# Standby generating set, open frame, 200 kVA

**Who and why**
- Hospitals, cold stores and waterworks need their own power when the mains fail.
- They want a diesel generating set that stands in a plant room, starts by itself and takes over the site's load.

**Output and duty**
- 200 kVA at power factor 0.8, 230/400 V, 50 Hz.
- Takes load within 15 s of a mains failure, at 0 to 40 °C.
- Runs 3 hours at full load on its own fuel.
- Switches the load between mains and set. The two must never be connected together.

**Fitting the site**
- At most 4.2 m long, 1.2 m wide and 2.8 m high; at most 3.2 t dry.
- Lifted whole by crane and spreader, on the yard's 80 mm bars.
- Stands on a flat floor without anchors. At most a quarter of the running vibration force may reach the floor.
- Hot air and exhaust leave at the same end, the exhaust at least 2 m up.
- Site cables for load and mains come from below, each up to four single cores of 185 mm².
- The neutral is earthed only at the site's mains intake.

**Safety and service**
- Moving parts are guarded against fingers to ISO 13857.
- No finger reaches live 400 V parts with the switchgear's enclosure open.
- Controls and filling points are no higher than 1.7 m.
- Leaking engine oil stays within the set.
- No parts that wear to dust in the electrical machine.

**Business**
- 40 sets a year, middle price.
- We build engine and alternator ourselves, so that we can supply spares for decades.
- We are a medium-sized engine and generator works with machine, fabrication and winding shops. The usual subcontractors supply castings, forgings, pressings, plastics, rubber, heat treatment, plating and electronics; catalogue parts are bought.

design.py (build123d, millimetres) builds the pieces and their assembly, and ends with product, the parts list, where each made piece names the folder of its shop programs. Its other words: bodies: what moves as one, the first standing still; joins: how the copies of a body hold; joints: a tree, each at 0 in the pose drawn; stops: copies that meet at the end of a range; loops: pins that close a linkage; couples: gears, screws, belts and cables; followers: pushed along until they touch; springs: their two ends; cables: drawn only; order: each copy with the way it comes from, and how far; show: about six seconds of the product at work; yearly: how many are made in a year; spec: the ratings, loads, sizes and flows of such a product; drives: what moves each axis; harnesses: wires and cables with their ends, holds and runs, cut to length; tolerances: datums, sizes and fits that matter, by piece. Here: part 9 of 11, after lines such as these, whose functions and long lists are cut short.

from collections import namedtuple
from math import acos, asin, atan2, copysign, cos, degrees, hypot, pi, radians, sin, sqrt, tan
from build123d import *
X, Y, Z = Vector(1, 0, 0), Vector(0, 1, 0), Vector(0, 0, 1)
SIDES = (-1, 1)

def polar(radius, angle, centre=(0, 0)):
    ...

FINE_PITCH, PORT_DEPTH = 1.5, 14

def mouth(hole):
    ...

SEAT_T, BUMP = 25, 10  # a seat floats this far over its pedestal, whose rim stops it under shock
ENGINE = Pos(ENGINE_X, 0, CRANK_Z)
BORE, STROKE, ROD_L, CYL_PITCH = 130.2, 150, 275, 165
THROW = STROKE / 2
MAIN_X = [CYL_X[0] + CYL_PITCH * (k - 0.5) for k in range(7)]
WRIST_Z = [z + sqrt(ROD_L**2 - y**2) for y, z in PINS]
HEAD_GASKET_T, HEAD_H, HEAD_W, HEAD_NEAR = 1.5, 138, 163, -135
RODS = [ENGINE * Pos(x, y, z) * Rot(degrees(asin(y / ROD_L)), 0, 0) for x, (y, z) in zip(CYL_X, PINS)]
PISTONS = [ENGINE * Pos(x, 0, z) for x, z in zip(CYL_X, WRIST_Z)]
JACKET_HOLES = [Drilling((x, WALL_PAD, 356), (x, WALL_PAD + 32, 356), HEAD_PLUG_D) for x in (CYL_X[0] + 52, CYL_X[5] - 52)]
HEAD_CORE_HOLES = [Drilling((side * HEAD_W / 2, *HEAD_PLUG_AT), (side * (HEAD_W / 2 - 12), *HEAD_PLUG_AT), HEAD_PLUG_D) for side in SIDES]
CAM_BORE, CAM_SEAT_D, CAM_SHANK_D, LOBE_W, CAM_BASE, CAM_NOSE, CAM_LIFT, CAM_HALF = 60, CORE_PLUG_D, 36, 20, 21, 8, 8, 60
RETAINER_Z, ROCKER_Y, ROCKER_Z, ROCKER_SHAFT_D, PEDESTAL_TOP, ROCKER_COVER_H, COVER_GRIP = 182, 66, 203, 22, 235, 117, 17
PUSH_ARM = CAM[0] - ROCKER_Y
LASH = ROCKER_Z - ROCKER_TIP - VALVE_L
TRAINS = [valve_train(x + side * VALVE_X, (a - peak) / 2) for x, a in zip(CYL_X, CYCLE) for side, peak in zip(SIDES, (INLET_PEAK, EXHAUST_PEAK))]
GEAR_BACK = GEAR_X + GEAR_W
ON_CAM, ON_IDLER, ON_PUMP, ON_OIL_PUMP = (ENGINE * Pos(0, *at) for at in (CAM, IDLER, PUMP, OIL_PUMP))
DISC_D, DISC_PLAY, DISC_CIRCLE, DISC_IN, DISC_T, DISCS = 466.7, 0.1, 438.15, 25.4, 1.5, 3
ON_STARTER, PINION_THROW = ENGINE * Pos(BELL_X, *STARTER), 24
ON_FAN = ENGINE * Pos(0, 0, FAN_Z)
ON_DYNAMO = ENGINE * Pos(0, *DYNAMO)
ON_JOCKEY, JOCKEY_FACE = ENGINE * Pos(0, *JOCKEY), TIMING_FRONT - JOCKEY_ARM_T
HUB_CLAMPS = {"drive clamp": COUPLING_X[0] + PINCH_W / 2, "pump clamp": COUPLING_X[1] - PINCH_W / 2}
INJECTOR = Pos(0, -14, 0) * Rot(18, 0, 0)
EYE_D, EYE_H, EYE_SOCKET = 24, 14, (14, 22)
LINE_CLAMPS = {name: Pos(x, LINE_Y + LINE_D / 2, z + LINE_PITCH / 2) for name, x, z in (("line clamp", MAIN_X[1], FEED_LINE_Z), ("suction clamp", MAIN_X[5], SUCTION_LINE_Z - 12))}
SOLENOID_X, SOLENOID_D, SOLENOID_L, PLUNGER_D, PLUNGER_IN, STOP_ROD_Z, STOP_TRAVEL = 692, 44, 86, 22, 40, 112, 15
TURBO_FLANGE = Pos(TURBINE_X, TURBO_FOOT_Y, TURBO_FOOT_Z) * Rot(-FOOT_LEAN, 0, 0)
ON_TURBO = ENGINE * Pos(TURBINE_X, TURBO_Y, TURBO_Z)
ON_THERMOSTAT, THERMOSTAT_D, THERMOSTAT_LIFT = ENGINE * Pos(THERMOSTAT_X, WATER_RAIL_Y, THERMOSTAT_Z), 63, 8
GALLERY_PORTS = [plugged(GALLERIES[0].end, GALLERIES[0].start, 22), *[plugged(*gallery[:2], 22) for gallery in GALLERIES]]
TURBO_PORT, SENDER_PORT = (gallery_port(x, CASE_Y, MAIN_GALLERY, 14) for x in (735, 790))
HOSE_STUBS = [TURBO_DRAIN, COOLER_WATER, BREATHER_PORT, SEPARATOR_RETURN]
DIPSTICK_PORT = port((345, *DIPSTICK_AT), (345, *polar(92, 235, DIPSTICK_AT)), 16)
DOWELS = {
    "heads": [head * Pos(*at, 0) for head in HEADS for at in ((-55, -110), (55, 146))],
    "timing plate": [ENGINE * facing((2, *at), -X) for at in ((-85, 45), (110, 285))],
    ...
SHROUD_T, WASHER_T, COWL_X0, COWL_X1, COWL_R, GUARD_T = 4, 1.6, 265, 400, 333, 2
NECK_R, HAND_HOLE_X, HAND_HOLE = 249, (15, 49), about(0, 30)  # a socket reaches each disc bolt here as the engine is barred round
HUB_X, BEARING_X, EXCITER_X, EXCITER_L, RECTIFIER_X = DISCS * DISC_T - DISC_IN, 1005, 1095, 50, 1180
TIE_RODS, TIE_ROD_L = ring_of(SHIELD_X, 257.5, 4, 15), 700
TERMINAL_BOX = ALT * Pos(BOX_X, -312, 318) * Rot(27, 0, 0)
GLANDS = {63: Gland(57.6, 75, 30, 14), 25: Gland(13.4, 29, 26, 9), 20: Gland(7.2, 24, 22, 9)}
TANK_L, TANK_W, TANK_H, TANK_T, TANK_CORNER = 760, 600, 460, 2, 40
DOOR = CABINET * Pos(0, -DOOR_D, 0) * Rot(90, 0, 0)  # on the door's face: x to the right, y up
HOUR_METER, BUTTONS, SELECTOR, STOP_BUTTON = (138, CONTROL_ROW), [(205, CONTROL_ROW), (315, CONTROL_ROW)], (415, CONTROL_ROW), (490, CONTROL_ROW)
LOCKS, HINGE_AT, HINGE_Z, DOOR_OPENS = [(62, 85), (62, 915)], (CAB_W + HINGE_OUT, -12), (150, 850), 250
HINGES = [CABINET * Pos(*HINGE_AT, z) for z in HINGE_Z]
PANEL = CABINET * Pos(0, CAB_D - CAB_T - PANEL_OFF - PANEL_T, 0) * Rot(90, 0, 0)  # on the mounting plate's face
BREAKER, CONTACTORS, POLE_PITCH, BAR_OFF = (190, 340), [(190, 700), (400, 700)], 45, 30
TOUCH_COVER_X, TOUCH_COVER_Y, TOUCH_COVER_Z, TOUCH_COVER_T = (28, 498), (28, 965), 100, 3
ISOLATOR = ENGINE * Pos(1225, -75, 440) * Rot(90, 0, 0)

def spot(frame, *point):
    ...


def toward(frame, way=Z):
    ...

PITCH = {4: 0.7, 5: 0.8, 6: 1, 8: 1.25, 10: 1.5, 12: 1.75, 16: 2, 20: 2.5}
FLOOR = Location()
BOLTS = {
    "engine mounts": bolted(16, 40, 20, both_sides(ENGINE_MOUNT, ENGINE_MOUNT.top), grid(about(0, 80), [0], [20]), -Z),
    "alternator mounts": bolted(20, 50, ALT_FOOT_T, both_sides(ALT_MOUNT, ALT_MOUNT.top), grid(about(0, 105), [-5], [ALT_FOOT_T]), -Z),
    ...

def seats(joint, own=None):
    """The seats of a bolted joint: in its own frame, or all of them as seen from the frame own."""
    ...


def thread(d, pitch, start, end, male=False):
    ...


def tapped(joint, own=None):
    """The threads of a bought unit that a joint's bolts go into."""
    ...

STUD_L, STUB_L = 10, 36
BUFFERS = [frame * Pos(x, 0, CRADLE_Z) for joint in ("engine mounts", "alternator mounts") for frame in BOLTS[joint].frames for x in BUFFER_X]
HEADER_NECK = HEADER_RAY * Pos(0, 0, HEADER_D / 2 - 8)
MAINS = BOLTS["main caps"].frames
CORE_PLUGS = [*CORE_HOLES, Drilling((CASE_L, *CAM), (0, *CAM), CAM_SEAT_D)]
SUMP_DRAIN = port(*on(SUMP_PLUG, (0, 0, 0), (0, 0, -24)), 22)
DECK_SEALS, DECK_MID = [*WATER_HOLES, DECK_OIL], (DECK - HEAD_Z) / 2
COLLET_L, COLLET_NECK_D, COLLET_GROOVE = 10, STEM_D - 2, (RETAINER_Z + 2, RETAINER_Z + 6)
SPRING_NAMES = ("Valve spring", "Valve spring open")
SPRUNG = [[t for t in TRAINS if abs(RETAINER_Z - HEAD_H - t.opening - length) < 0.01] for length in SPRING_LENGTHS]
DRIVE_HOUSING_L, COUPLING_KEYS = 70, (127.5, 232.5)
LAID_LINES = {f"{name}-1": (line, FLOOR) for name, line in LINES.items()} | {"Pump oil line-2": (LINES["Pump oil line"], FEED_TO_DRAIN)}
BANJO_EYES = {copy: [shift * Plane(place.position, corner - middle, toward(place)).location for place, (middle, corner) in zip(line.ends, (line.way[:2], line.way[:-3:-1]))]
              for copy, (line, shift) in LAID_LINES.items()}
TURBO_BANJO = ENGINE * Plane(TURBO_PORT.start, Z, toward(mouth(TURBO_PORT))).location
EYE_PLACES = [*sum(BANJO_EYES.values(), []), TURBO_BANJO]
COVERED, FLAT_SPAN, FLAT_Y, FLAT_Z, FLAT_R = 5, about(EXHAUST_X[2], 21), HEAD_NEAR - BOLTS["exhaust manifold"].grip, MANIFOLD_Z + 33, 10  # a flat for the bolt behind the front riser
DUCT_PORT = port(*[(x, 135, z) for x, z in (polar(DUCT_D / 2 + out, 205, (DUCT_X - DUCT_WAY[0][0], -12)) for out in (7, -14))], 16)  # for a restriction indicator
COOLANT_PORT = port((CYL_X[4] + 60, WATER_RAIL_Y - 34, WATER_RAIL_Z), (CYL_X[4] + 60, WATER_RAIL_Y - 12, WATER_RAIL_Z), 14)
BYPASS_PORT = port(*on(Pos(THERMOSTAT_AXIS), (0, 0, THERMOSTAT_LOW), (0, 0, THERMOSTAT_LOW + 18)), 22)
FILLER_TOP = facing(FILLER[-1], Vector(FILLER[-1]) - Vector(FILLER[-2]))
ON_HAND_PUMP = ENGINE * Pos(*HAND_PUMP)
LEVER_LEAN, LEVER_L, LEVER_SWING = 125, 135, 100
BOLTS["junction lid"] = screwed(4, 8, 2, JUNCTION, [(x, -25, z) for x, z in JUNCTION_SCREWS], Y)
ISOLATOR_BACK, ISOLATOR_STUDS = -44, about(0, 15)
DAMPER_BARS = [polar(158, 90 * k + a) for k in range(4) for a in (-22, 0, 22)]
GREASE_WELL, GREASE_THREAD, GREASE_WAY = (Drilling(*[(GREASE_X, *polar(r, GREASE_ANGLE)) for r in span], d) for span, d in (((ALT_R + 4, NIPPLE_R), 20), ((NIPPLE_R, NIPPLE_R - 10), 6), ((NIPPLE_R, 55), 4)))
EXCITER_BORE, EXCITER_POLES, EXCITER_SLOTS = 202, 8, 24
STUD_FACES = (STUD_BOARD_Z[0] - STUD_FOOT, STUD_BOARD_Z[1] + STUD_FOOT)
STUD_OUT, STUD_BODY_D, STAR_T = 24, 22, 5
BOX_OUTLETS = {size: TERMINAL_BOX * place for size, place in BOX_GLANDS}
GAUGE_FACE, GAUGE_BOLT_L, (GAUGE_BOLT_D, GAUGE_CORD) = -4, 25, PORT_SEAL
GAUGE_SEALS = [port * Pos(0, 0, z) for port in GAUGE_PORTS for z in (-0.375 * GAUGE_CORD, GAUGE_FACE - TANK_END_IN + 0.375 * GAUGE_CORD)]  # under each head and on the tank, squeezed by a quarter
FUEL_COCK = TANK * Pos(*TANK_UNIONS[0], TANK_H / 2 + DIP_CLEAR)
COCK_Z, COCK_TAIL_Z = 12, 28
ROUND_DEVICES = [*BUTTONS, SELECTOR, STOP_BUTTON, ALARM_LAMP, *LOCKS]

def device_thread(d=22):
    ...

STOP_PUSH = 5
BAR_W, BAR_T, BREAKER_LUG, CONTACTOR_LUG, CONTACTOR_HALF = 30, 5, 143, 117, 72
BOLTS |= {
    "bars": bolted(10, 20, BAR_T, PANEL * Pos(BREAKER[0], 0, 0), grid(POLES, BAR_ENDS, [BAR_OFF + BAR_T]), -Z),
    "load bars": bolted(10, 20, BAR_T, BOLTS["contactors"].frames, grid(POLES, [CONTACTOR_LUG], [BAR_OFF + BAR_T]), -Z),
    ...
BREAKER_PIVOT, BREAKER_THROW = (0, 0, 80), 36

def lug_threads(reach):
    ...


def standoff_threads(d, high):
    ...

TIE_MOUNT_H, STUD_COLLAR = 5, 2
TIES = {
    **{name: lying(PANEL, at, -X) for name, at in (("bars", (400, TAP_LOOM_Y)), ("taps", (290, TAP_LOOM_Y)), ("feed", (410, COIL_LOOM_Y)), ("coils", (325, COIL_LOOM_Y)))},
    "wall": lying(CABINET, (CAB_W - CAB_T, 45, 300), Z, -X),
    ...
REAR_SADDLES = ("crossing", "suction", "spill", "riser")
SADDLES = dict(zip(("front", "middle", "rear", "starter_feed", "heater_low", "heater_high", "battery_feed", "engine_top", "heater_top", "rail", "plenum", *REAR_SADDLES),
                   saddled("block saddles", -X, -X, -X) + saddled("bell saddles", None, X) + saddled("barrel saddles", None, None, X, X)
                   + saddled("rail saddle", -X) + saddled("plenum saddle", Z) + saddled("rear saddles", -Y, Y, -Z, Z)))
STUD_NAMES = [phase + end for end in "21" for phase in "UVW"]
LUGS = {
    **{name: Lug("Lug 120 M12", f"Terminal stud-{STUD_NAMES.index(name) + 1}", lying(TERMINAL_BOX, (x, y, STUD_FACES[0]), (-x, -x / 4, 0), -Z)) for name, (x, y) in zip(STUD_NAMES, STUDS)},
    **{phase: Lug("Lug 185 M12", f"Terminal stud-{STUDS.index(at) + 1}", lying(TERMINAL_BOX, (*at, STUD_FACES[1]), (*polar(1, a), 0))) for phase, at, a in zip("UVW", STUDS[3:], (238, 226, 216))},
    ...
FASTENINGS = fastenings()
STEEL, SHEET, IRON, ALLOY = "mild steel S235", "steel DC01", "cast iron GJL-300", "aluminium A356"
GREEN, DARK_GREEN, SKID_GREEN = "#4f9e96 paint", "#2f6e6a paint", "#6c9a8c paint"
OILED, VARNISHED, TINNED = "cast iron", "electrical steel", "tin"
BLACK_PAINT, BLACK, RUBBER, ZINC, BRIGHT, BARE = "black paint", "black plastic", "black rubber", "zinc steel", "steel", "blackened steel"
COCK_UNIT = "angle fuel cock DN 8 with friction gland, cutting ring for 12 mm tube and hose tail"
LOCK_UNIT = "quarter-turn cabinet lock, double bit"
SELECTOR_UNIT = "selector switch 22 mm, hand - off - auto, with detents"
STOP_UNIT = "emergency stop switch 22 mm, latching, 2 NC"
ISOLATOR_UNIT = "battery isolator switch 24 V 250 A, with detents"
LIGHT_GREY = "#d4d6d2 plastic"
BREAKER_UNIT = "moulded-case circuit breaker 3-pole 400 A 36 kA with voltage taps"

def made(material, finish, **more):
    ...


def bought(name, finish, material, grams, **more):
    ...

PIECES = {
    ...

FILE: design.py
    "Terminal stud": made("brass C360", "brass", threads=[thread(12, PITCH[12], (0, 0, z), (0, 0, z + side * STUD_OUT), True) for side, z in zip(SIDES, STUD_FACES)]),
    "Star link": made("copper ETP", TINNED),
    **{f"Gland M{size}": bought(f"{kind} gland M{size}x1.5, nickel-plated brass", GREEN, "brass C360", grams, threads=[thread(size, FINE_PITCH, (0, 0, 0), (0, 0, -GLANDS[size].stub), True)])
       for kind, size, grams in (("four-cable", 63, 380), ("cable", 25, 70), ("cable", 20, 45))},
    **{f"Gland nut M{size}": bought(f"gland lock nut M{size}x1.5", ZINC, "brass C360", grams, threads=[thread(size, FINE_PITCH, (0, 0, 0), (0, 0, high))])
       for size, high, grams in ((63, 7, 60), (25, 4, 10), (20, 4, 6))},
    "Blanking plug": bought("blanking plug M63x1.5", BLACK, "PA6", 30, threads=[thread(63, FINE_PITCH, (0, 0, 0), (0, 0, -GLANDS[63].stub), True)]),
    "Stand hoop": made(STEEL, GREEN),
    "Hoop foot": made(STEEL, SKID_GREEN),
    "Shelf rail": made(STEEL, DARK_GREEN),
    "Tank shell": made(SHEET, DARK_GREEN),
    "Tank front": made(SHEET, GREEN),
    "Tank back": made(SHEET, GREEN),
    "Weld boss": made(STEEL, GREEN),
    "Tank neck": made(STEEL, GREEN),
    "Tank cap": bought("vented fuel cap M60x2", SKID_GREEN, SHEET, 160, threads=[thread(60, 2, (0, 0, -12), (0, 0, 0))]),
    "Dip tube": made(STEEL, GREEN),
    "Fuel cock": bought(COCK_UNIT, GREEN, "brass CW617N", 90),
    "Fuel cock lever": bought(COCK_UNIT, GREEN, "brass CW617N", 35),
    "Level gauge": bought("fuel level sight gauge, 152 mm centres", "#6a625c plastic", "PA6", 150),
    "Hollow bolt": bought("hollow screw M10x25 for level gauges", ZINC, STEEL, 22, threads=[thread(GAUGE_BOLT_D, PITCH[GAUGE_BOLT_D], (0, 0, -12), (0, 0, -GAUGE_BOLT_L), True)]),
    "Cabinet body": made(SHEET, GREEN),
    "Cabinet floor": made(SHEET, GREEN),
    "Cabinet roof": made(SHEET, GREEN),
    "Cabinet door": made(SHEET, GREEN),
    "Door gasket": made("foam", RUBBER),
    "Hinge base": bought("weld-on lift-off hinge 14 x 60, pin half", GREEN, STEEL, 45),
    "Hinge leaf": bought("weld-on lift-off hinge 14 x 60, socket half", GREEN, STEEL, 35),
    "Panel meter": bought("panel meter 96 x 96 with snap-in clamps: 3 x 400/5 A, 500 V, 45-55 Hz, 200 kW", BLACK, "PC V0", 220),
    "Hour meter": bought("hour counter 48 x 48, 24 V, with snap-in clamps", "#b8bcb8 plastic", "PC V0", 60),
    "Meter dial": bought("panel meter 96 x 96 with snap-in clamps: 3 x 400/5 A, 500 V, 45-55 Hz, 200 kW", "white plastic", "PC V0", 20),
    "Push button": bought("push button 22 mm, green, 24 V", "#1f8a5a plastic", "PA6 V0", 35, threads=device_thread()),
    "Alarm lamp": bought("LED pilot lamp 22 mm, 24 V", "#d8dcd0 plastic", "PC V0", 20, threads=device_thread()),
    "Selector": bought(SELECTOR_UNIT, "chrome", "PA6 V0", 60, threads=device_thread()),
    "Stop switch": bought(STOP_UNIT, "#e8c020 plastic", "PA6 V0", 60, threads=device_thread()),
    "Lock housing": bought(LOCK_UNIT, "#44504e paint", "zinc", 45, threads=device_thread()),
    "Battery isolator": bought(ISOLATOR_UNIT, BLACK, "PA6-GF30", 260,
                               threads=[thread(22, FINE_PITCH, (0, 0, -4), (0, 0, 16), True), *[thread(10, PITCH[10], (x, 0, ISOLATOR_BACK), (x, 0, ISOLATOR_BACK - 16), True) for x in ISOLATOR_STUDS]]),
    "Device nut": bought("ring nut M22x1.5", ZINC, "zinc", 6, threads=[thread(22, 1.5, (0, 0, 0), (0, 0, 5))]),
    "Selector knob": bought(SELECTOR_UNIT, "#d8dcd0 plastic", "PA6 V0", 10),
    "Isolator key": bought(ISOLATOR_UNIT, "#c0281e plastic", "PA6-GF30", 25),
    "Stop button": bought(STOP_UNIT, "#c0281e plastic", "PA6 V0", 15),
    "Lock insert": bought(LOCK_UNIT, "#44504e paint", "zinc", 25, threads=tapped("lock cams")),
    "Lock cam": made(STEEL, ZINC),
    "Round gauge": bought("engine gauge 52 mm, 24 V: oil pressure, coolant temperature", BLACK, "PC V0", 130, threads=device_thread(52)),
    "Gauge nut": bought("gauge ring nut M52x1.5", BLACK, "PA6", 12, threads=[thread(52, 1.5, (0, 0, 0), (0, 0, 8))]),
    "Name plate": made("aluminium 5052-H32", "aluminium"),
    "Mounting plate": made("galvanised steel DX51D", ZINC),
    "Breaker": bought(BREAKER_UNIT, "#3a3d40 plastic", "BMC", 5800, threads=lug_threads(BREAKER_LUG)),
    "Breaker toggle": bought(BREAKER_UNIT, BLACK, "PA6-GF30 V0", 60),
    "Contactor": bought("changeover contactor 3-pole 400 A AC-1, coil 230 V", "#8a8d90 plastic", "BMC", 7500, threads=lug_threads(CONTACTOR_LUG)),
    "Changeover interlock": bought("mechanical and electrical interlock for two contactors, 2 NC mirror contacts 230 V 6 A", LIGHT_GREY, "PA6 V0", 250),
    "Phase bar": made("copper ETP", TINNED),
    **{f"{bow} load bar": made("copper ETP", TINNED) for bow in ("Outer", "Middle", "Inner")},
    "Terminal bar": made("copper ETP", TINNED),
    "Bar insulator": bought("standoff insulator 30 high, M8 stud and insert, 1000 V", "#8a2a20 plastic", "BMC", 55, threads=standoff_threads(8, BAR_OFF)),
    "Cover post": bought("hexagon spacer M6 x 100, male-female", BLACK, "PA6-GF30 V0", 22, threads=standoff_threads(6, TOUCH_COVER_Z)),
    "Board post": bought("hexagon spacer M4 x 10, male-female", ZINC, "brass C360", 3, threads=standoff_threads(4, 10)),
    "Touch cover": made("PC V0", "clear"),
    "Touch cover side": made("PC V0", "clear"),
    "Terminal pillar": made("copper ETP", TINNED),
    "Current transformer": bought("current transformer 400/5 A, 5 VA, class 1, for bar 30 x 5", BLACK, "PC V0", 190, threads=[thread(6, PITCH[6], (0, 21, BAR_T + 13), (0, 21, BAR_T + 3))]),
    "Excitation transformer": bought("control transformer 400 V to 48 V and 18 V, 200 VA", "#6a6d70 paint", STEEL, 3400),
    "Control board": made("FR4", "green plastic"),
    "Regulator board": made("FR4", "green plastic"),
    "Sensing breaker": bought("miniature circuit breaker 3-pole C4, 400 V 10 kA", LIGHT_GREY, "PA6 V0", 360),
    "Control breaker": bought("miniature circuit breaker 1-pole C10, 230 V 25 kA, 60 V DC", LIGHT_GREY, "PA6 V0", 120),
    "Mains monitor": bought("undervoltage relay 230 V, 1 changeover contact", LIGHT_GREY, "PC V0", 110),
    "Changeover relay": bought("installation relay, coil 24 V DC 2 W, 1 NO and 1 NC 230 V 20 A", LIGHT_GREY, "PA6 V0", 140),
    "Terminal strip": bought("15 feed-through terminals 4 mm2, 6.2 wide, the last an earth terminal", "#9a9d9a plastic", "PA6 V0", 150),
    "End clamp": bought("screw end clamp for DIN rail", "#9a9d9a plastic", "PA6 V0", 10),
    "Wiring duct": bought("slotted wiring duct 40 x 60, 220 long", "#8a8d90 plastic", "PVC", 50),
    "Duct lid": bought("snap-on lid for wiring duct 40, 220 long", "#8a8d90 plastic", "PVC", 22),
    "Trunk duct": bought("slotted wiring duct 40 x 60, 660 long", "#8a8d90 plastic", "PVC", 138),
    "Tie mount": bought("self-adhesive cable tie mount 20 x 20", "#4f9e96 plastic", "PA6", 1),
    "Earth stud M10": bought("flanged weld stud M10 for earthing", ZINC, STEEL, 20, threads=[thread(10, PITCH[10], (0, 0, STUD_COLLAR), (0, 0, STUD_COLLAR + 20), True)]),
    "Tie saddle": bought("screw-on cable tie saddle M6", BLACK, "PA6-GF30", 2),
    **{f"Lug {mm2} M{d}": bought(f"tubular cable lug {mm2} mm2 M{d}, tinned", ZINC, "copper", mm2 // 2) for mm2, d in ((120, 12), (185, 12), (185, 10), (70, 10))},
    "Minus clamp": bought("battery post clamp - with bolt, for 70 mm2", ZINC, "brass C360", 95),
    "Plus clamp": bought("battery post clamp + with bolt, for 70 mm2", ZINC, "brass C360", 95),
    "Battery charger": bought("battery charger 230 V to 24 V 5 A", "aluminium", "aluminium 5052-H32", 1100),
    "DIN rail": bought("DIN rail 35 x 7.5, slotted, 200 long", ZINC, SHEET, 65),
    "Conical washer M10": bought("conical washer DIN 6796 10, zinc flake", ZINC, "spring steel", 6.5),
    "Conical washer M12": bought("conical washer DIN 6796 12, zinc flake", ZINC, "spring steel", 12.4),
}
STANDARDS = {"Bolt": "ISO4017", "Screw": "ISO4762", "Nut": "ISO4032"}
PIECES |= {name: {"bought": " ".join(STANDARDS.get(word, word) for word in name.split())} for name in FASTENINGS if name not in PIECES}
PIECES |= {name: {"folder": name.lower().replace(" ", "_"), **piece} for name, piece in PIECES.items() if "bought" not in piece}


def some(name, *numbers):
    return [f"{name}-{n}" for n in numbers]


def each(name, count):
    return some(name, *range(1, count + 1))


def one(*names):
    return [f"{name}-1" for name in names]


def held_by(*joints):
    """The copies of the bolts, screws and nuts of these joints."""
    return [f"{name}-{n}" for name, uses in FASTENINGS.items() for n, (joint, _) in enumerate(uses, 1) if joint in joints]


SIX, TWELVE = range(1, 7), range(1, 13)
VALVE = {k: f"{'Inlet' if k % 2 else 'Exhaust'} valve-{(k + 1) // 2}" for k in TWELVE}
SPRING = {TRAINS.index(t) + 1: f"{name}-{n}" for name, trains in zip(SPRING_NAMES, SPRUNG) for n, t in enumerate(trains, 1)}
LINE_EYES = {name: [f"Banjo eye-{n}" for n, place in enumerate(EYE_PLACES, 1) if place in places] for name, places in BANJO_EYES.items()}
TURBO_EYE, COVERED_BOLT = f"Banjo eye-{len(EYE_PLACES)}", held_by("exhaust manifold")[COVERED]
FUEL_PIPE = {n: f"Injection pipe {letter}-1" for n, letter in zip(SIX, "ABCDEF")}
RECTIFIER_DIODES = each("Diode", 3) + each("Reverse diode", 3)
UPPER_SHELLS = [*some("Main shell", 1, 2, 3), "Thrust shell-1", *some("Main shell", 4, 5, 6)]
LOWER_SHELLS = each("Lower main shell", len(MAINS))
DOOR_DEVICES = [*each("Push button", 2), *one("Alarm lamp", "Selector", "Stop switch", "Hour meter"), *each("Lock housing", 2), *each("Round gauge", 2), *each("Panel meter", 6), *each("Meter dial", 6)]
TIE = {name: f"{piece}-{n}" for piece, places in (("Tie mount", TIES), ("Tie saddle", SADDLES)) for n, name in enumerate(places, 1)}
LUG = {name: f"{lug.piece}-{[other for other in LUGS if LUGS[other].piece == lug.piece].index(name) + 1}" for name, lug in LUGS.items()}
PANEL_TIES, DOOR_TIES = [TIE[name] for name in ("bars", "taps", "feed", "coils")], [copy for name, copy in TIE.items() if name.startswith(("hinge", "door"))]
ON_POSTS = [f"{pole} clamp-{n}" for n in (1, 2) for pole in ("Minus", "Plus")]
DUCT_LIDS, TRUNK_LIDS = each("Duct lid", 4), some("Duct lid", 5, 6, 7)
SHELF_TIES, TANK_TIES = [TIE["engine_shelf"], TIE["heater_shelf"]], [copy for name, copy in TIE.items() if name.startswith(("suction_", "spill_"))]
DOOR_NUTS = [*each("Device nut", len(ROUND_DEVICES)), *each("Gauge nut", 2)]


def pair(name, n):
    return some(name, 2 * n - 1, 2 * n)


def dowels(*names):
    return [f"Dowel-{n}" for n, name in enumerate((name for name, places in DOWELS.items() for _ in places), 1) if name in names]


BODIES = {
    "frame": one("Skid side"),
    "crank": [*one("Crankshaft", "Crank key", "Crank gear", "Crank pulley", "Pulley washer", "Damper", "Flywheel", "Ring gear", "Disc clamp ring", "Coupling hub", "Hub key", "Rotor shaft", "Alternator fan",
                   "Pole wheel", "Bearing inner ring", "Exciter armature", "Exciter winding", "Rectifier disc"), *each("Coupling disc", DISCS), *each("Field coil", 4), *each("Diode heat sink", 2),
              *RECTIFIER_DIODES, *each("Varistor", 2), *each("Damper plate", 2), *each("Damper bar", len(DAMPER_BARS)), *each("Coil brace", 4), *dowels("flywheel"),
              *held_by("crank pulley", "damper", "flywheel", "coupling hub", "coupling discs", "coil braces", "heat sinks", "varistors")],
    **{f"rod {n}": [f"Connecting rod-{n}", f"Rod cap-{n}", f"Small end bush-{n}", *pair("Rod shell", n), *held_by("rod caps")[2 * n - 2:2 * n]] for n in SIX},
    **{f"piston {n}": [f"Piston-{n}", f"Piston pin-{n}", *pair("Pin circlip", n), *pair("Piston ring", n), f"Oil ring-{n}"] for n in SIX},
    "idler": one("Idler gear", "Idler bush"),
    "camshaft": [*one("Camshaft", "Cam gear", "Gear washer", "Small key"), *held_by("cam gear")],
    **{f"tappet {k}": [f"Tappet-{k}", f"Push rod-{k}"] for k in TWELVE},
    **{f"rocker {k}": [f"Rocker-{k}", f"Rocker bush-{k}", f"Adjusting screw-{k}", *held_by(f"adjuster {k}")] for k in TWELVE},
    **{f"valve {k}": [VALVE[k], f"Spring retainer-{k}", *pair("Valve collet", k)] for k in TWELVE},
    "injection pump": [*one("Pump drive shaft", "Timing flange", "Pump coupling", "Injection pump shaft"), "Cam gear-2", "Gear washer-2", *some("Small key", 2, 3, 4), *each("Drive bearing inner ring", 2),
                       *held_by("pump gear", "pump timing", *HUB_CLAMPS)],
    "oil pump": one("Oil pump gear"),
    "fan": [*one("Water pump shaft", "Fan pulley", "Fan"), *held_by("fan")],
    "jockey": one("Jockey pulley"),
    "dynamo": one("Dynamo pulley"),
    "turbo": one("Turbo rotor"),
    "thermostat": one("Thermostat valve"),
    "fuel cock": one("Fuel cock lever"),
    "starter": one("Starter shaft"),
    "pinion": one("Starter pinion"),
    "fuel stop": one("Stop plunger"),
    "drain pump": one("Drain pump lever"),
    "isolator": one("Isolator key"),
    "door": [*one("Cabinet door", "Door gasket", "Name plate"), *each("Hinge leaf", 2), *DOOR_DEVICES, *DOOR_NUTS, *DOOR_TIES, "Earth stud M10-5", *held_by("door earth")],
    **{name: [f"Lock insert-{n}", f"Lock cam-{n}", held_by("lock cams")[n - 1]] for n, name in ((1, "lower lock"), (2, "upper lock"))},
    "selector": one("Selector knob"),
    "emergency stop": one("Stop button"),
    "breaker": one("Breaker toggle"),
}


def joint(name, kind, carrier, at, axis, span=None, **more):
    return {"name": name, "type": kind, "on": carrier, "moves": name, "at": at, "axis": list(axis), **({"range": list(span)} if span else {}), **more}


VALVE_LIFT, ROCKER_SWING = CAM_LIFT * ROCKER_Y / PUSH_ARM - LASH, degrees(asin(CAM_LIFT / PUSH_ARM))
UNLOCKED = {"lower lock": 90, "upper lock": 90}


def stroke(whole, share):
    """The range of a part of the valve gear, from where its cam holds it."""
    return -whole * share, whole * (1 - share)


JOINTS = [
    joint("crank", "hinge", "frame", spot(MAINS[3]), X),
    *[joint(f"rod {n}", "hinge", "crank", spot(rod), X) for n, rod in enumerate(RODS, 1)],
    *[joint(f"piston {n}", "slide", "frame", spot(PISTONS[n - 1]), Z, (ROD_L - THROW - z, ROD_L + THROW - z)) for n, z in enumerate(WRIST_Z, 1)],
    joint("idler", "hinge", "frame", spot(ON_IDLER, GEAR_BACK, 0, 0), X),
    joint("camshaft", "hinge", "frame", spot(ON_CAM, MAIN_X[3], 0, 0), X),
    *[joint(f"tappet {k}", "slide", "frame", spot(t.tappet, 0, 0, 30), Z, stroke(CAM_LIFT, t.lift / CAM_LIFT)) for k, t in enumerate(TRAINS, 1)],
    *[joint(f"rocker {k}", "hinge", "frame", spot(t.rocker), X, stroke(ROCKER_SWING, t.lift / CAM_LIFT)) for k, t in enumerate(TRAINS, 1)],
    *[joint(f"valve {k}", "slide", "frame", spot(t.seat, 0, 0, HEAD_H), -Z, stroke(VALVE_LIFT, t.opening / VALVE_LIFT)) for k, t in enumerate(TRAINS, 1)],
    joint("injection pump", "hinge", "frame", spot(ON_PUMP, DRIVE_HOUSING_L / 2, 0, 0), X),
    joint("oil pump", "hinge", "frame", spot(ON_OIL_PUMP), X),
    joint("fan", "hinge", "frame", spot(ON_FAN, -80, 0, 0), X),
    joint("jockey", "hinge", "frame", spot(ON_JOCKEY, -130, 0, 0), X),
    joint("dynamo", "hinge", "frame", spot(ON_DYNAMO, -40, 0, 0), X),
    joint("turbo", "hinge", "frame", spot(ON_TURBO, -80, 0, 0), X, holds_by="load"),
    joint("thermostat", "slide", "frame", spot(ON_THERMOSTAT, 0, 0, -10), -Z, (0, THERMOSTAT_LIFT), holds_by="load"),
    joint("fuel cock", "hinge", "frame", spot(FUEL_COCK, 0, 0, COCK_Z), Y, (0, 90), holds_by=one("Fuel cock lever", "Fuel cock")),
    joint("starter", "hinge", "frame", spot(ON_STARTER, -25, 0, 0), X),
    joint("pinion", "slide", "starter", spot(ON_STARTER, 25, 0, 0), X, (0, PINION_THROW)),
    joint("fuel stop", "slide", "frame", spot(ON_PUMP, SOLENOID_X + 15, 0, STOP_ROD_Z), X, (0, STOP_TRAVEL)),
    joint("drain pump", "hinge", "frame", spot(ON_HAND_PUMP, 0, -20, 0), Y, (0, LEVER_SWING), holds_by="hand"),
    joint("isolator", "hinge", "frame", spot(ISOLATOR), Y, (0, 90), holds_by=one("Isolator key", "Battery isolator")),
    joint("door", "hinge", "frame", spot(HINGES[0], 0, 0, 12), Z, (0, DOOR_OPENS), after=UNLOCKED, holds_by="hand"),
    *[joint(name, "hinge", "door", spot(DOOR, *at), Y, (0, 90), holds_by=[f"Lock insert-{n}", f"Lock housing-{n}"]) for n, (name, at) in enumerate(zip(UNLOCKED, LOCKS), 1)],
    joint("selector", "hinge", "door", spot(DOOR, *SELECTOR), Y, (-45, 45), holds_by=one("Selector knob", "Selector")),
    joint("emergency stop", "slide", "door", spot(DOOR, *STOP_BUTTON), Y, (0, STOP_PUSH), holds_by=one("Stop button", "Stop switch")),
    joint("breaker", "hinge", "frame", spot(PANEL * Pos(*BREAKER), *BREAKER_PIVOT), -X, (0, BREAKER_THROW), holds_by=one("Breaker toggle", "Breaker")),
]


def joined(how, firsts, seconds):
    """Copy with copy; a shorter second list is shared out evenly."""
    return [[a, seconds[k * len(seconds) // len(firsts)], how] for k, a in enumerate(firsts)]


# Each hose: its clips, and the necks that they hold it on
CLIPPED = {
    "Top hose-1": (some("Hose clip 58", 1, 2), one("Radiator top tank", "Thermostat cover")),
    "Bottom hose-1": ([*some("Hose clip 58", 3, 4), "Hose clip 30-8"], one("Water pump", "Radiator bottom tank", "Heater pipe")),
    "Fill hose-1": (some("Hose clip 30", 1, 2), one("Header outlet", "Radiator top tank")),
    "Heater hose-1": (some("Hose clip 30", 3, 4), one("Heater pipe", "Coolant heater")),
    "Return hose-1": (some("Hose clip 30", 5, 6), one("Coolant heater", "Cylinder block")),
    "Drain hose-1": (["Hose clip 30-7"], one("Drain pump")),
    "Charge hose-1": (each("Hose clip 84", 2), one("Compressor housing", "Charge pipe")),
    "Duct reducer-1": (one("Hose clip 158", "Hose clip 118"), one("Air duct", "Compressor housing")),
    "Cleaner sleeve-1": (some("Hose clip 158", 2, 3), one("Air cleaner", "Air duct")),
}
JOINS = [
    *joined("rests", each("Floor block", 4)[::2], ["Skid side-1"]), *joined("rests", each("Floor block", 4)[1::2], ["Skid side-2"]), *joined("rests", one("Dipstick"), one("Dipstick tube")),
    # MAG welds
    *[[a, b, "weld"] for a in each("Skid side", 2) for b in [*each("Skid end", 2), *each("Bearer", 4), "Drip tray-1"]],
    *joined("weld", each("Skid cap", 4), each("Skid side", 2)),
    *joined("weld", [*each("Skid end", 2), *each("Bearer", 4), "Battery tray-1"], one("Drip tray")),
    *[[pedestal, bearer, "weld"] for n, end in enumerate(("Engine", "Alternator"), 1) for pedestal in each(f"{end} pedestal", 2) for bearer in pair("Bearer", n)],
    *[j for end in ("Engine", "Alternator") for j in joined("weld", each(f"{end} cradle", 2), each(f"{end} pedestal", 2))],
    *joined("weld", each("Battery post", 2), one("Battery tray")), *joined("weld", each("Earth stud M10", 3), ["Skid side-2", "Skid side-2", "Alternator foot-2"]),
    *joined("weld", each("Guard post", 2), each("Skid side", 2)),
    *joined("weld", each("Guard post", 2) + each("Stand leg", 2), one("Guard bar")),
    *joined("weld", each("Stand leg", 2), one("Stand bar")),
    *joined("weld", some("Hoop foot", 1, 3, 2, 4), each("Skid side", 2)),
    *joined("weld", each("Hoop foot", 4), each("Stand hoop", 2)),
    *[[rail, hoop, "weld"] for rail in each("Shelf rail", 4) for hoop in each("Stand hoop", 2)],
    *joined("weld", each("Radiator side", 2) + each("Radiator gusset", 2), one("Radiator sill")),
    *joined("weld", each("Radiator gusset", 2), each("Radiator side", 2)),
    *joined("weld", one("Stay lug", "Cowl rim", "Cowl band", "Header brace"), one("Radiator side", "Fan cowl", "Fan cowl", "Radiator stay")),
    *joined("weld", one("Near belt guard", "Far belt guard"), one("Near fan guard", "Far fan guard")),
    *joined("weld", [*each("Header end", 2), *each("Header saddle", 2), *each("Vent elbow", 2), "Tank neck-2", *one("Header outlet", "Header brace")], one("Header shell")),
    *joined("weld", each("Plug socket", 2), each("Header end", 2)),
    *joined("weld", each("Header saddle", 2), one("Header foot")),
    *joined("weld", one("Exhaust elbow", "Exhaust flange"), one("Exhaust flex")),
    *joined("weld", one("Exhaust flange", "Skid side"), one("Exhaust strut")),
    *joined("weld", ["Exhaust flange-2", "Silencer end-2"], one("Silencer elbow")),
    *[[end, tube, "weld"] for end in each("Silencer end", 2) for tube in one("Silencer shell", "Silencer core")],
    *joined("weld", one("Silencer end", "Tail sleeve"), one("Tail pipe")),
    *joined("weld", [*each("Core bar", 6), *each("Foot gusset", 4), *each("Lifting lug", 2)], one("Stator frame")),
    *joined("weld", each("Core bar", 6), one("Stator core")),
    *joined("weld", each("Foot gusset", 4), each("Alternator foot", 2)),
    *joined("weld", [*one("Tank front", "Tank back", "Tank neck"), "Plug socket-3", *each("Weld boss", 4), "Dip tube-1", "Vent elbow-3"], one("Tank shell")),
    *joined("weld", held_by("gauge nuts"), one("Tank front")),
    *joined("weld", [*one("Cabinet floor", "Cabinet roof"), *some("Weld boss", 5, 6, 7, 8), *each("Hinge base", 2)], one("Cabinet body")),
    *joined("weld", each("Hinge leaf", 2), one("Cabinet door")), *joined("weld", some("Earth stud M10", 4, 5), one("Cabinet body", "Cabinet door")),
    *joined("weld", one("Pickup flange", "Pickup pipe", "Pickup stay"), one("Pickup pipe", "Oil strainer", "Oil strainer")),
    # Brazed
    *joined("solder", each("Pipe nipple", 12), list(FUEL_PIPE.values())),  # silver-brazed by torch
    *[j for name, eyes in LINE_EYES.items() for j in joined("solder", eyes, [name])],
    *[[bar, plate, "solder"] for bar in each("Damper bar", len(DAMPER_BARS)) for plate in each("Damper plate", 2)],  # brazed by torch
    # Shrunk or pressed
    *joined("press", each("Small end bush", 6), each("Connecting rod", 6)),
    *joined("press", dowels("idler", "pump drive"), one("Timing plate")), *joined("press", dowels("rocker covers"), each("Cylinder head", 6)),
    *[j for name, count in (("Valve guide", 12), ("Valve seat", 12), ("Head plug", 12)) for j in joined("press", each(name, count), each("Cylinder head", 6))],
    *joined("press", [*each("Core plug", len(CORE_PLUGS)), *some("Head plug", 13, 14), *each("Cam bush", 7), *dowels("heads", "timing plate", "flywheel housing")], one("Cylinder block")),
    *joined("press", [*dowels("flywheel"), "Drive seal-1"], one("Crankshaft", "Pump drive housing")),
    *joined("press", each("Drive bearing inner ring", 2), one("Pump drive shaft")),
    *joined("press", each("Rocker bush", 12), each("Rocker", 12)),
    *joined("press", each("Rocker shaft", 6), each("Rocker pedestal", 6)), *joined("press", each("Terminal stud", 6), one("Terminal board")),
    *joined("press", one("Ring gear", "Rear seal", "Front seal", "Idler bush"), one("Flywheel", "Flywheel housing", "Timing cover", "Idler gear")),
    *joined("press", one("Coupling hub", "Alternator fan", "Pole wheel", "Bearing inner ring", "Exciter armature", "Rectifier disc"), one("Rotor shaft")),
    # Hose clips, rings sprung into their grooves, and the meters' catches
    *joined("snap", each("Piston ring", 12), each("Piston", 6)), *joined("snap", each("Oil ring", 6), each("Piston", 6)),
    *[[copy, name, "clamp"] for name, (clips, necks) in CLIPPED.items() for copy in clips + necks],
    *joined("snap", [*each("Panel meter", 6), "Hour meter-1"], one("Cabinet door")), *joined("snap", DUCT_LIDS, each("Wiring duct", 4)), *joined("snap", TRUNK_LIDS, one("Trunk duct")),
    *joined("crimp", one("Fuel cock"), one("Dip tube")), *joined("clamp", each("End clamp", 4), each("DIN rail", 2)),
    *joined("clamp", ON_POSTS, each("Battery", 2)), *joined("clamp", one("Timing flange", "Pump coupling"), one("Pump drive shaft", "Injection pump shaft")),
    # Impregnating varnish, sealant, and the adhesive on the door and the rocker covers
    *joined("glue", each("Cover gasket", 6), each("Rocker cover", 6)), *joined("glue", each("Crankcase bridge", 2), one("Cylinder block")),
    *joined("glue", PANEL_TIES, one("Mounting plate")), *joined("glue", [TIE["wall"]], one("Cabinet body")), *joined("glue", DOOR_TIES, one("Cabinet door")),
    *joined("glue", SHELF_TIES, ["Shelf rail-2"]), *joined("glue", TANK_TIES, one("Tank front")),
    *joined("glue", one("Touch cover side"), one("Touch cover")),
    *joined("glue", each("Field coil", 4), one("Pole wheel")),
    *joined("glue", each("Exciter field coil", EXCITER_POLES), one("Exciter field core")),
    *joined("glue", one("Stator winding", "Exciter winding", "Door gasket", "Name plate"), one("Stator core", "Exciter armature", "Cabinet door", "Cabinet door")),
]


def put(names, way=None, travel=0, **more):
    """A step of the order. A name without a number is that piece's first copy."""
    names = [n if n[0] == "@" or n.rpartition("-")[2].isdigit() else f"{n}-1" for n in ([names] if isinstance(names, str) else names)]
    return {"put": names, **({"from": list(way), "travel": travel} if way is not None else {}), **more}


def group(name, *steps):
    return {"group": name, "steps": list(steps)}


def tighten(*joints):
    """The steps that fit these joints' washers, bolts and nuts, one step for each direction."""
    steps = {}
    for name in (j for joint in joints for j in (joint + " washers", joint, joint + " nuts")):
        places = [place for uses in FASTENINGS.values() for j, place in uses if j == name]
        for copy, place in zip(held_by(name), places):
            steps.setdefault((name, *(round(v, 4) + 0 for v in toward(place))), []).append(copy)
    travels = {name: travel + 1 for joint, b in BOLTS.items() for name, travel in ((joint, b.length), (joint + " nuts", max(b.length - b.grip, 21)))}
    return [put(names, key[1:], travels.get(key[0], 22)) for key, names in steps.items()]


def tighten_singly(joint, travel=0, then=()):
    """Bolts that stand round something or in a corner go in one at a time. then: the further moves out."""
    return [put(copy, path=[list(Vector(*step["from"]) * (travel or step["travel"])), *then]) for step in tighten(joint) for copy in step["put"]]


def hosed(name, way, travel):
    """A hose is pushed on with its clips round it."""
    label = name.lower()
    return [group(label, put(name), *[put(clip, along=f"{name}-1") for clip in CLIPPED[f"{name}-1"][0]]), put("@" + label, way, travel)]


def lugged(*names):
    return [put(LUG[name], toward(LUGS[name].place), STUD_OUT + 1) for name in names]


def seat_steps(n):
    seat = [*each("Engine seat", 2), *each("Alternator seat", 2)][n - 1]
    return [group(f"seat {n}", put(seat), put(pair("Set buffer", n), -Z, SEAT_T)), put(f"@seat {n}", Z, 80),
            put(held_by("buffer nuts")[2 * n - 2:2 * n], path=[[0, 0, -16], toward(BUFFERS[2 * n - 1], 120 * Y), [0, 0, 300]])]


def liner_steps(n):
    return [group(f"liner {n}", put(f"Cylinder liner-{n}"), *[put(seal, -Z, 40) for seal in pair("Liner seal", n)[::-1]]), put(f"@liner {n}", Z, 300)]


def screwed_in(name, holes, frame=ENGINE, first=1):
    """Plugs and fittings, each along its own hole."""
    return [put(f"{name}-{n}", toward(frame * mouth(hole)), PORT_DEPTH + 2) for n, hole in enumerate(holes, first)]

def piston_steps(n):
    return [group(f"rod {n}", put(f"Connecting rod-{n}"), put(f"Small end bush-{n}", X, 50)),
            group(f"piston {n}", put(f"Piston-{n}"), *[put(ring, Z, 55) for ring in (f"Oil ring-{n}", *pair("Piston ring", n)[::-1])], put(f"@rod {n}", -Z, 110), put(f"Piston pin-{n}", X, 125),
                  put(f"Pin circlip-{2 * n - 1}", -X, 16), put(f"Pin circlip-{2 * n}", X, 16)),
            put(f"@piston {n}", -Z, 560)]


def valve_steps(k):
    pressed = {f"Spring retainer-{k}": [0, 0, -COLLET_L - 1]}
    return [put(f"Valve guide-{k}", Z, 60), put(f"Valve seat-{k}", -Z, 15), put(VALVE[k], -Z, 200), put(SPRING[k], Z, 65), put(f"Spring retainer-{k}", Z, 25),
            *[put(half, path=[[0, -4 * side, 0], [0, 0, 25]], aside=pressed) for half, side in zip(pair("Valve collet", k), SIDES)]]


def head_steps(n):
    return [group(f"head {n}", put(f"Cylinder head-{n}"), *screwed_in("Head plug", HEAD_CORE_HOLES, first=2 * n - 1), *valve_steps(2 * n - 1), *valve_steps(2 * n)), put(f"@head {n}", Z, 220)]


def rocker_steps(n):
    sides = [step for k, way in ((2 * n - 1, -X), (2 * n, X)) for step in (
        group(f"rocker {k}", put(f"Rocker-{k}"), put(f"Rocker bush-{k}", way, 22)), put(f"@rocker {k}", way, 30), put(f"Rocker circlip-{k}", way, 8),
        put(f"Adjusting screw-{k}", toward(TRAINS[k - 1].rocker), 32), *tighten(f"adjuster {k}"))]
    return [group(f"rockers {n}", put(f"Rocker pedestal-{n}"), put(f"Rocker shaft-{n}", X, 70), put(f"Shaft plug-{n}", X, 10), *sides), put(f"@rockers {n}", Z, 110)]


def disc_bolt_step(bolt, seat):
    """In at the hand hole, and round the hub to its place."""
    angle = degrees(atan2(seat.position.Z, seat.position.Y))
    way = [Vector(0, *polar(DISC_CIRCLE / 2, angle * k / 3)) for k in (3, 2, 1, 0)]
    return put(bolt, path=[[HAND_HOLE_X[0] + 0.7 + BOLTS["coupling discs"].length - HUB_X, 0, 0], *[list(b - a) for a, b in zip(way, way[1:])], [0, 90, 0]])


def guard_steps(side, *path):
    return [group(f"{side.lower()} guard", put(f"{side} fan guard"), put(f"{side} belt guard", X, 10)), put(f"@{side.lower()} guard", path=list(path))]


def fuel_pipe_steps(n):
    return [group(f"fuel pipe {n}", put(FUEL_PIPE[n]), put(f"Pipe clip-{n}", along=FUEL_PIPE[n]), put(pair("Union nut", n), along=FUEL_PIPE[n]), put(pair("Pipe nipple", n), -Z, 22)),
            put(f"@fuel pipe {n}", path=[[0, 0, 11], [0, 0, 320]])]


def banjo_step(eye, place):
    return put(eye.replace("eye", "bolt"), toward(place), EYE_H + STUD_L + 1)


def line_steps(copy):
    """A line is brazed up on the bench, offered to its ports, and held by its hollow screws."""
    eyes, label = list(zip(LINE_EYES[copy], BANJO_EYES[copy])), copy.lower().replace("-", " ")
    return [group(label, put(copy), *[put(eye, toward(place, -X), 10) for eye, place in eyes]), put("@" + label, -Y, 200), *[banjo_step(*eye) for eye in eyes]]


SKID_STEPS = [
    put("Drip tray"), put(each("Bearer", 4), Z, 20), put("Skid side-1", -Y, 70), put("Skid side-2", Y, 70), put("Skid end-1", -X, 70), put("Skid end-2", X, 70),
    put(some("Skid cap", 1, 4), -X, 20), put(some("Skid cap", 2, 3), X, 20),
    put("Battery tray", Z, 220), put(each("Battery post", 2), Z, 220),
    put(each("Engine pedestal", 2) + each("Alternator pedestal", 2), Z, 150), put(each("Engine cradle", 2) + each("Alternator cradle", 2), Z, 50),
    put(each("Guard post", 2), Z, 50), put("Guard bar", Z, 50), put(each("Stand leg", 2), Z, 50), put("Stand bar", Z, 50),
]
ENGINE_STEPS = [
    put("Cylinder block"), *[put(f"Cam bush-{n}", -X, MAIN_X[n - 1] + 20) for n in range(7, 0, -1)], *screwed_in("Core plug", CORE_PLUGS), *screwed_in("Head plug", JACKET_HOLES, first=13),
    *screwed_in("Gallery plug M22", GALLERY_PORTS), put(TURBO_EYE, toward(TURBO_BANJO), 10), banjo_step(TURBO_EYE, TURBO_BANJO), *screwed_in("Hose stub", HOSE_STUBS), *screwed_in("Oil sender", [SENDER_PORT]),
    put(dowels("heads"), Z, 15), put(dowels("timing plate"), -X, 20), put(dowels("flywheel housing"), X, 15),
    put("Lifting eye-1", -X, 20), put("Lifting eye-2", X, 20), *tighten("front eye", "rear eye"), put([TIE[name] for name in REAR_SADDLES], X, 15), *tighten("rear saddles"),
    *[step for n in SIX for step in liner_steps(n)], *[step for n in SIX for step in piston_steps(n)],
    put(UPPER_SHELLS, -Z, 140), put("Crankshaft", -Z, 220), put(LOWER_SHELLS, -Z, 150), put(each("Main cap", 7), -Z, 150), *tighten("main caps"),
    *[put(f"Rod shell-{2 * n - 1}", toward(rod, -Z), 190, turn={"at": spot(rod), "axis": list(X), "angle": -180}) for n, rod in enumerate(RODS, 1)],
    *[put(copy, toward(RODS[n - 1], -Z), 190) for n in SIX for copy in (f"Rod shell-{2 * n}", f"Rod cap-{n}")], *tighten("rod caps"),
    put(each("Crankcase bridge", 2), -Z, 80), put("Camshaft", -X, 1060), put(each("Tappet", 12), Z, 260),
    group("drive shaft", put("Pump drive shaft"), *[put([f"Drive bearing outer ring-{n}", f"Drive bearing inner ring-{n}"], way, 105) for n, way in ((1, -X), (2, X))]),
    group("pump drive", put("Pump drive housing"), put("@drive shaft", -X, 150), put("Drive seal", X, 90), put(some("Small key", 2, 3), Z, 10)),
    group("timing plate", put("Timing plate"), put(dowels("idler"), -X, 15), put(dowels("pump drive"), X, 15)),
    put("Plate gasket", -X, 130), put("@timing plate", -X, 135), *tighten("timing plate", "front bridge"), put("@pump drive", path=[[40, 0, 0], [0, -120, 0]]), *tighten("pump drive"),
    put(one("Oil pump", "Oil pump gear"), -X, 85), *tighten("oil pump"),
    put(one("Crank key", "Small key"), Z, 12), put("Crank gear", -X, 115), put("Cam gear-1", -X, 40), put("Cam gear-2", -X, 40), put(each("Gear washer", 2), -X, 15), *tighten("cam gear", "pump gear"),
    group("idler", put("Idler gear"), put("Idler bush", -X, 35)),
    put("@idler", -X, 40), put("Idler stub", -X, 45), *tighten("idler"),
    put("Timing gasket", -X, 125), put("Timing cover", -X, 125), *tighten("timing cover"),
    put("Front seal", -X, 80),
    group("pulley", put("Crank pulley"), put("Damper", X, 50), *tighten("damper")), put("@pulley", -X, 90), put("Pulley washer", -X, 30), *tighten("crank pulley"),
    put("Housing gasket", X, 60), put("Flywheel housing", X, 60), *tighten("flywheel housing", "rear bridge"), put("Rear seal", X, 175),
    put(dowels("flywheel"), X, 15), group("flywheel", put("Flywheel"), put("Ring gear", -X, 30)), put("@flywheel", X, 140), *tighten("flywheel"),
    group("pickup", put("Pickup pipe"), put("Pickup flange", Z, 12), put("Oil strainer", -Z, 15), put("Pickup stay", Z, 15)), put("Pickup gasket", -Z, 100), put("@pickup", -Z, 100), *tighten("oil pickup", "pickup stay"),
    put("Sump gasket", -Z, 300), put("Sump", -Z, 300), *tighten("sump"), *screwed_in("Hose stub", [SUMP_DRAIN], first=len(HOSE_STUBS) + 2), put(one("Dipstick tube", "Dipstick"), toward(mouth(DIPSTICK_PORT)), 175),
    put(each("Head gasket", 6), Z, 20), put(each("Port seal", len(GAUGE_SEALS) + 6 * len(DECK_SEALS))[len(GAUGE_SEALS):] + each("Push rod seal", 6), Z, 20),
    *[step for n in SIX for step in head_steps(n)], *tighten("heads"), put(each("Push rod", 12), Z, 450),
    *[step for n in SIX for step in rocker_steps(n)], *tighten("rocker pedestals"), put(each("Injector", 6), toward(INJECTOR), 200), put(dowels("rocker covers"), Z, 15), put(each("Cover gasket", 6), Z, 115),
    put(each("Rocker cover", 6), Z, 115), *tighten("rocker covers"),
    group("injection pump", put(one("Injection pump", "Injection pump shaft")), put("Small key-4", Z, 10), put("Pump coupling", -X, 40), put("Timing flange", -X, 10),
          *[put(screw, path=[[21, 0, 0], [0, *polar(200, 45 + 90 * k)]]) for k, screw in enumerate(held_by("pump timing"))]),
    put("@injection pump", path=[[38, 0, 0], [0, -160, 0]]), *tighten("injection pump", *HUB_CLAMPS), put("Coupling guard", -Y, 130), *tighten("coupling guard"),
    *[step for n in (1, 2, 6, 5, 4, 3) for step in fuel_pipe_steps(n)], put("Twin clamp-1", path=[[0, 4, 0], [0, 0, 60]]), put("Twin clamp-2", -Y, 20), *tighten("pipe clips", "twin clamp"),
    put(one("Stop solenoid", "Stop plunger"), path=[[34, 0, 0], [0, -120, 0]]), *tighten("stop solenoid"),
    put("Engine foot-1", -Y, 40), put("Engine foot-2", Y, 40), *tighten("engine feet"),
    put(one("Starter", "Starter shaft", "Starter pinion"), path=[[-30, 0, 0], [0, 10, 0], [-45, 0, 0], [0, 150, 0]]), *tighten("starter"),
    put(some("Rail seal", 7, 8), Y, 10), put("Oil cooler", Y, 60), *tighten("oil cooler"),
    put("Dynamo bracket", Y, 30), *tighten("dynamo"), put(one("Dynamo", "Dynamo pulley"), -X, 60), *tighten("dynamo ears"),
    put("Pump gasket", -X, 20), put(one("Water pump", "Water pump shaft"), -X, 100), *tighten("water pump"),
    put("Jockey arm", -X, 20), *tighten("jockey arm"), put(one("Jockey stub", "Jockey pulley"), -X, 20), put("Fan pulley", -X, 20),
    put([*each("Fan belt", 2), "Dynamo belt-1"], in_place="wound"), put("Fan", -X, 40), *tighten("fan"),
    put(each("Rail seal", 6), Z, 10), put("Water rail", Z, 130), *tighten("water rail"), *screwed_in("Coolant sender", [COOLANT_PORT]),
    put("Oval gasket-2", -X, 10), put("Thermostat housing", -X, 30), *tighten("thermostat housing"), *screwed_in("Hose stub", [BYPASS_PORT], first=len(HOSE_STUBS) + 1),
    put(one("Thermostat", "Thermostat valve"), Z, 40), put("Thermostat gasket", Z, 30), put("Thermostat cover", Z, 30), *tighten("thermostat cover"),
    put(["Filter head-1", *each("Fuel filter", 2)], -Y, 60), *tighten("filter head"),
    *[step for copy in LAID_LINES for step in line_steps(copy)], put(each("Line clamp", 2), -Y, 12), *tighten(*LINE_CLAMPS),
    put("Oval gasket-1", -Y, 30), put("Oil filler", -Y, 60), *tighten("oil filler"), put("Oil cap", toward(FILLER_TOP), 15), put("Inlet gasket", Y, 10), put("Inlet manifold", Y, 40), *tighten("inlet manifold", "plenum"),
    put(each("Port gasket", 6), -Y, 10), group("manifold", put("Centre manifold"), put("Front manifold", -X, 30), put("Rear manifold", X, 30)), put("@manifold", -Y, 80),
    put([bolt for bolt in held_by("exhaust manifold") if bolt != COVERED_BOLT], -Y, 31), put(COVERED_BOLT, path=[[0, -31, 0], [-25, 0, 12], [0, -150, 0]]),
    put("Turbo gasket", Z, 10), put(one("Turbine housing", "Compressor housing", "Turbo rotor"), Z, 60),
    *tighten_singly("turbocharger")[1::2], *tighten_singly("turbocharger", then=[toward(TURBO_FLANGE, -Y * 150)])[::2],
    *hosed("Charge hose", Y, 30), put("Charge gasket", Z, 10), put("Charge pipe", Y, 100), *tighten("charge pipe"),
    put("Air cleaner", Y, 100), *tighten("air cleaner"), put("Air duct", Z, 250), put("Screw plug-4", toward(mouth(DUCT_PORT)), 15),
    *hosed("Duct reducer", Z, 180), *hosed("Cleaner sleeve", Y, 180),
    put("Breather separator", Z, 30), *tighten("separator"),
    put(one("Drain pump", "Drain pump lever"), -Y, 60), *tighten("hand pump"), put("Coolant heater", -Y, 60), *tighten("heater"), *hosed("Return hose", -Y, 80),
    put("Switch bracket", Z, 30), *tighten("switch bracket"), put("Junction box", -Y, 30), *tighten("junction box"),
    put("Battery isolator", Y, 25), put(f"Device nut-{len(ROUND_DEVICES) + 1}", -Y, 20), put("Isolator key", -Y, 30),
]
ROTOR_STEPS = [
    group("pole wheel", put("Pole wheel"), put("Damper plate-1", -X, 10), put("Damper plate-2", X, 10), put(each("Damper bar", len(DAMPER_BARS)), X, 400)),
    put("Rotor shaft"), put("@pole wheel", X, 830), put(each("Field coil", 4), in_place="wound"),
    *[put(f"Coil brace-{n}", X, 290) for n in range(1, 5)], *tighten("coil braces"), put("Hub key", Z, 15), put("Alternator fan", -X, 150), put("Coupling hub", -X, 85),
    *[put(name, -X, 15) for name in each("Coupling disc", DISCS)[::-1]], put("Disc clamp ring", -X, 15), *tighten("coupling hub"),
    put("Bearing cap", X, 220), put(one("Bearing outer ring", "Bearing inner ring"), X, 200),
]
STATOR_STEPS = [
    put("Stator frame"), put(each("Core bar", 6), X, 360), put(each("Lifting lug", 2), Z, 20), put(some("Foot gusset", 1, 2), -Y, 80), put(some("Foot gusset", 3, 4), Y, 80),
    put(each("Alternator foot", 2), -Z, 30), put("Stator core", X, 370), put("Stator winding", in_place="wound"),
]
BOX_UP = toward(TERMINAL_BOX)
ALTERNATOR_STEPS = [
    group("rotor", *ROTOR_STEPS), put("@rotor"), put("Drive end housing", X, 1210),
    group("stator", *STATOR_STEPS), put("@stator", X, 890), put("Rear housing", X, 460), put(each("Tie rod", 4), X, TIE_ROD_L), *tighten("tie rod nuts", "bearing cap"), put("Grease nipple", toward(mouth(GREASE_WAY)), 20),
    group("exciter armature", put("Exciter armature"), put("Exciter winding", in_place="wound")), put("@exciter armature", X, 130),
    group("exciter field", put("Exciter field core"), put(each("Exciter field coil", EXCITER_POLES), in_place="wound")), put("@exciter field", X, 125), *tighten("exciter"),
    put("Rectifier disc", X, 20), put(each("Diode heat sink", 2), X, 10), *tighten("heat sinks"), put(RECTIFIER_DIODES + each("Varistor", 2), X, 10), *tighten("varistors"),
    *[put(f"Vent screen-{n}", way, 100) for n, way in enumerate((-Y, -Z, Y), 1)], *tighten("vent screens"),
    put("Terminal box", BOX_UP, 150), *tighten("terminal box"), put(one("Gland M63", "Gland M20"), toward(BOX_OUTLETS[63]), 20), put("End cover", X, 240), *tighten("end cover"),
    group("terminal board", put("Terminal board"), put(each("Terminal stud", 6), toward(TERMINAL_BOX, -Z), 50), *lugged(*STUD_NAMES), *tighten("winding nuts")), put("@terminal board", BOX_UP, 100), *tighten("terminal board"),
    put("Star link", BOX_UP, 45), *lugged(*"UVWN"), *tighten("terminal nuts"), put("Terminal lid", BOX_UP, 20), *tighten("terminal lid", "earth screw"),
]
COUPLING_STEPS = [
    group("alternator", *ALTERNATOR_STEPS), put("@alternator", X, 60), *tighten_singly("adaptor"),
    *[disc_bolt_step(bolt, seat) for bolt, seat in zip(held_by("coupling discs"), seats("coupling discs"))], put("Hand hole cover", path=[[0, 5, 0], [5.8, 0, 0], [0, 80, 0]]), *tighten("hand hole"),
]
RADIATOR_STEPS = [
    put("Radiator sill"), put(each("Radiator side", 2), Z, 20), put(each("Radiator gusset", 2), -X, 20), put("Stay lug", -Y, 20), put(each("Radiator pad", 2), -Z, 20),
    put(one("Radiator core", "Radiator top tank", "Radiator bottom tank"), Z, 1020), *tighten("radiator sides"), put("Pressure cap-2", Z, 15),
    put("Fan shroud", X, 60), put(each("Washer M6", 6), X, 5), *tighten("shroud"),
    group("cowl", put("Fan cowl"), put("Cowl band", -X, 40), put("Cowl rim", X, 20)), put("@cowl", X, 40),
    *[put(f"Washer M6-{n}", path=[toward(seat, -22 * Z), [COWL_X1 - COWL_X0, 0, 0]]) for n, seat in enumerate(seats("cowl", FLOOR), 7)], *tighten("cowl"),
]
HEADER_STEPS = [
    put("Header shell"), put("Header outlet", -Z, 20), put(each("Vent elbow", 2), Z, 10), put("Tank neck-2", toward(HEADER_NECK), 20), put("Header end-1", -Y, 40), put("Header end-2", Y, 40),
    put("Plug socket-1", -Y, 25), put("Plug socket-2", Y, 25), put([*each("Header saddle", 2), "Header brace-1"], -Z, 60), put("Header foot", -X, 20), put("Radiator stay", -Z, 20),
    put("Stay buffer", Z, 40), put("Stay lug-2", Z, 50), *tighten("stay ear", "stay bracket"),
    put("Screw plug-1", -Y, 25), put("Screw plug-2", Y, 25), put("Pressure cap-1", toward(HEADER_NECK), 15),
]
SILENCER_STEPS = [
    put("Silencer core"), put("Silencer end-2", X, 20), put("Silencer wool", -X, 920), put("Silencer end-1", -X, 20), put("Silencer shell", -X, 950),
    put("Tail pipe", -X, 20), put("Tail sleeve", -X, 50), put("Silencer elbow", X, 20), put("Exhaust flange-2", -Z, 20),
]
TANK_STEPS = [
    put("Tank shell"), put(each("Weld boss", 4), -X, 700), put("Tank neck", Z, 20), put("Dip tube", Z, 450), put("Vent elbow-3", Z, 10), put("Tank front", -X, 20),
    put(held_by("gauge nuts"), X, TANK_L), put("Tank back", X, 20), put("Tank cap", Z, 15),
    put(some("Port seal", 2, 4), -X, 20), put("Level gauge", -X, 20), put(some("Port seal", 1, 3), -X, 10), put(each("Hollow bolt", 2), -X, 30),
    put("Plug socket-3", -Z, 15), put("Screw plug-3", -Z, 15), put(one("Fuel cock", "Fuel cock lever"), Z, 20),
]
DOOR_STEPS = [
    put(["Earth stud M10-5", *DOOR_TIES], Y, 25), put("Door gasket", Y, 25), put("Name plate", -Y, 10), *[put([f"Panel meter-{n}", f"Meter dial-{n}"], -Y, 60) for n in SIX],
    put([*each("Push button", 2), *each("Round gauge", 2), *one("Alarm lamp", "Hour meter")], -Y, 60),
    put(one("Selector", "Selector knob"), -Y, 60), put(one("Stop switch", "Stop button"), -Y, 60), *[put([f"Lock housing-{n}", f"Lock insert-{n}"], -Y, 30) for n in (1, 2)], put(DOOR_NUTS, Y, 55),
    put(each("Lock cam", 2), Y, 10), *tighten("lock cams", "door earth"),
]
LOAD_BOWS = one("Outer load bar", "Middle load bar", "Inner load bar")
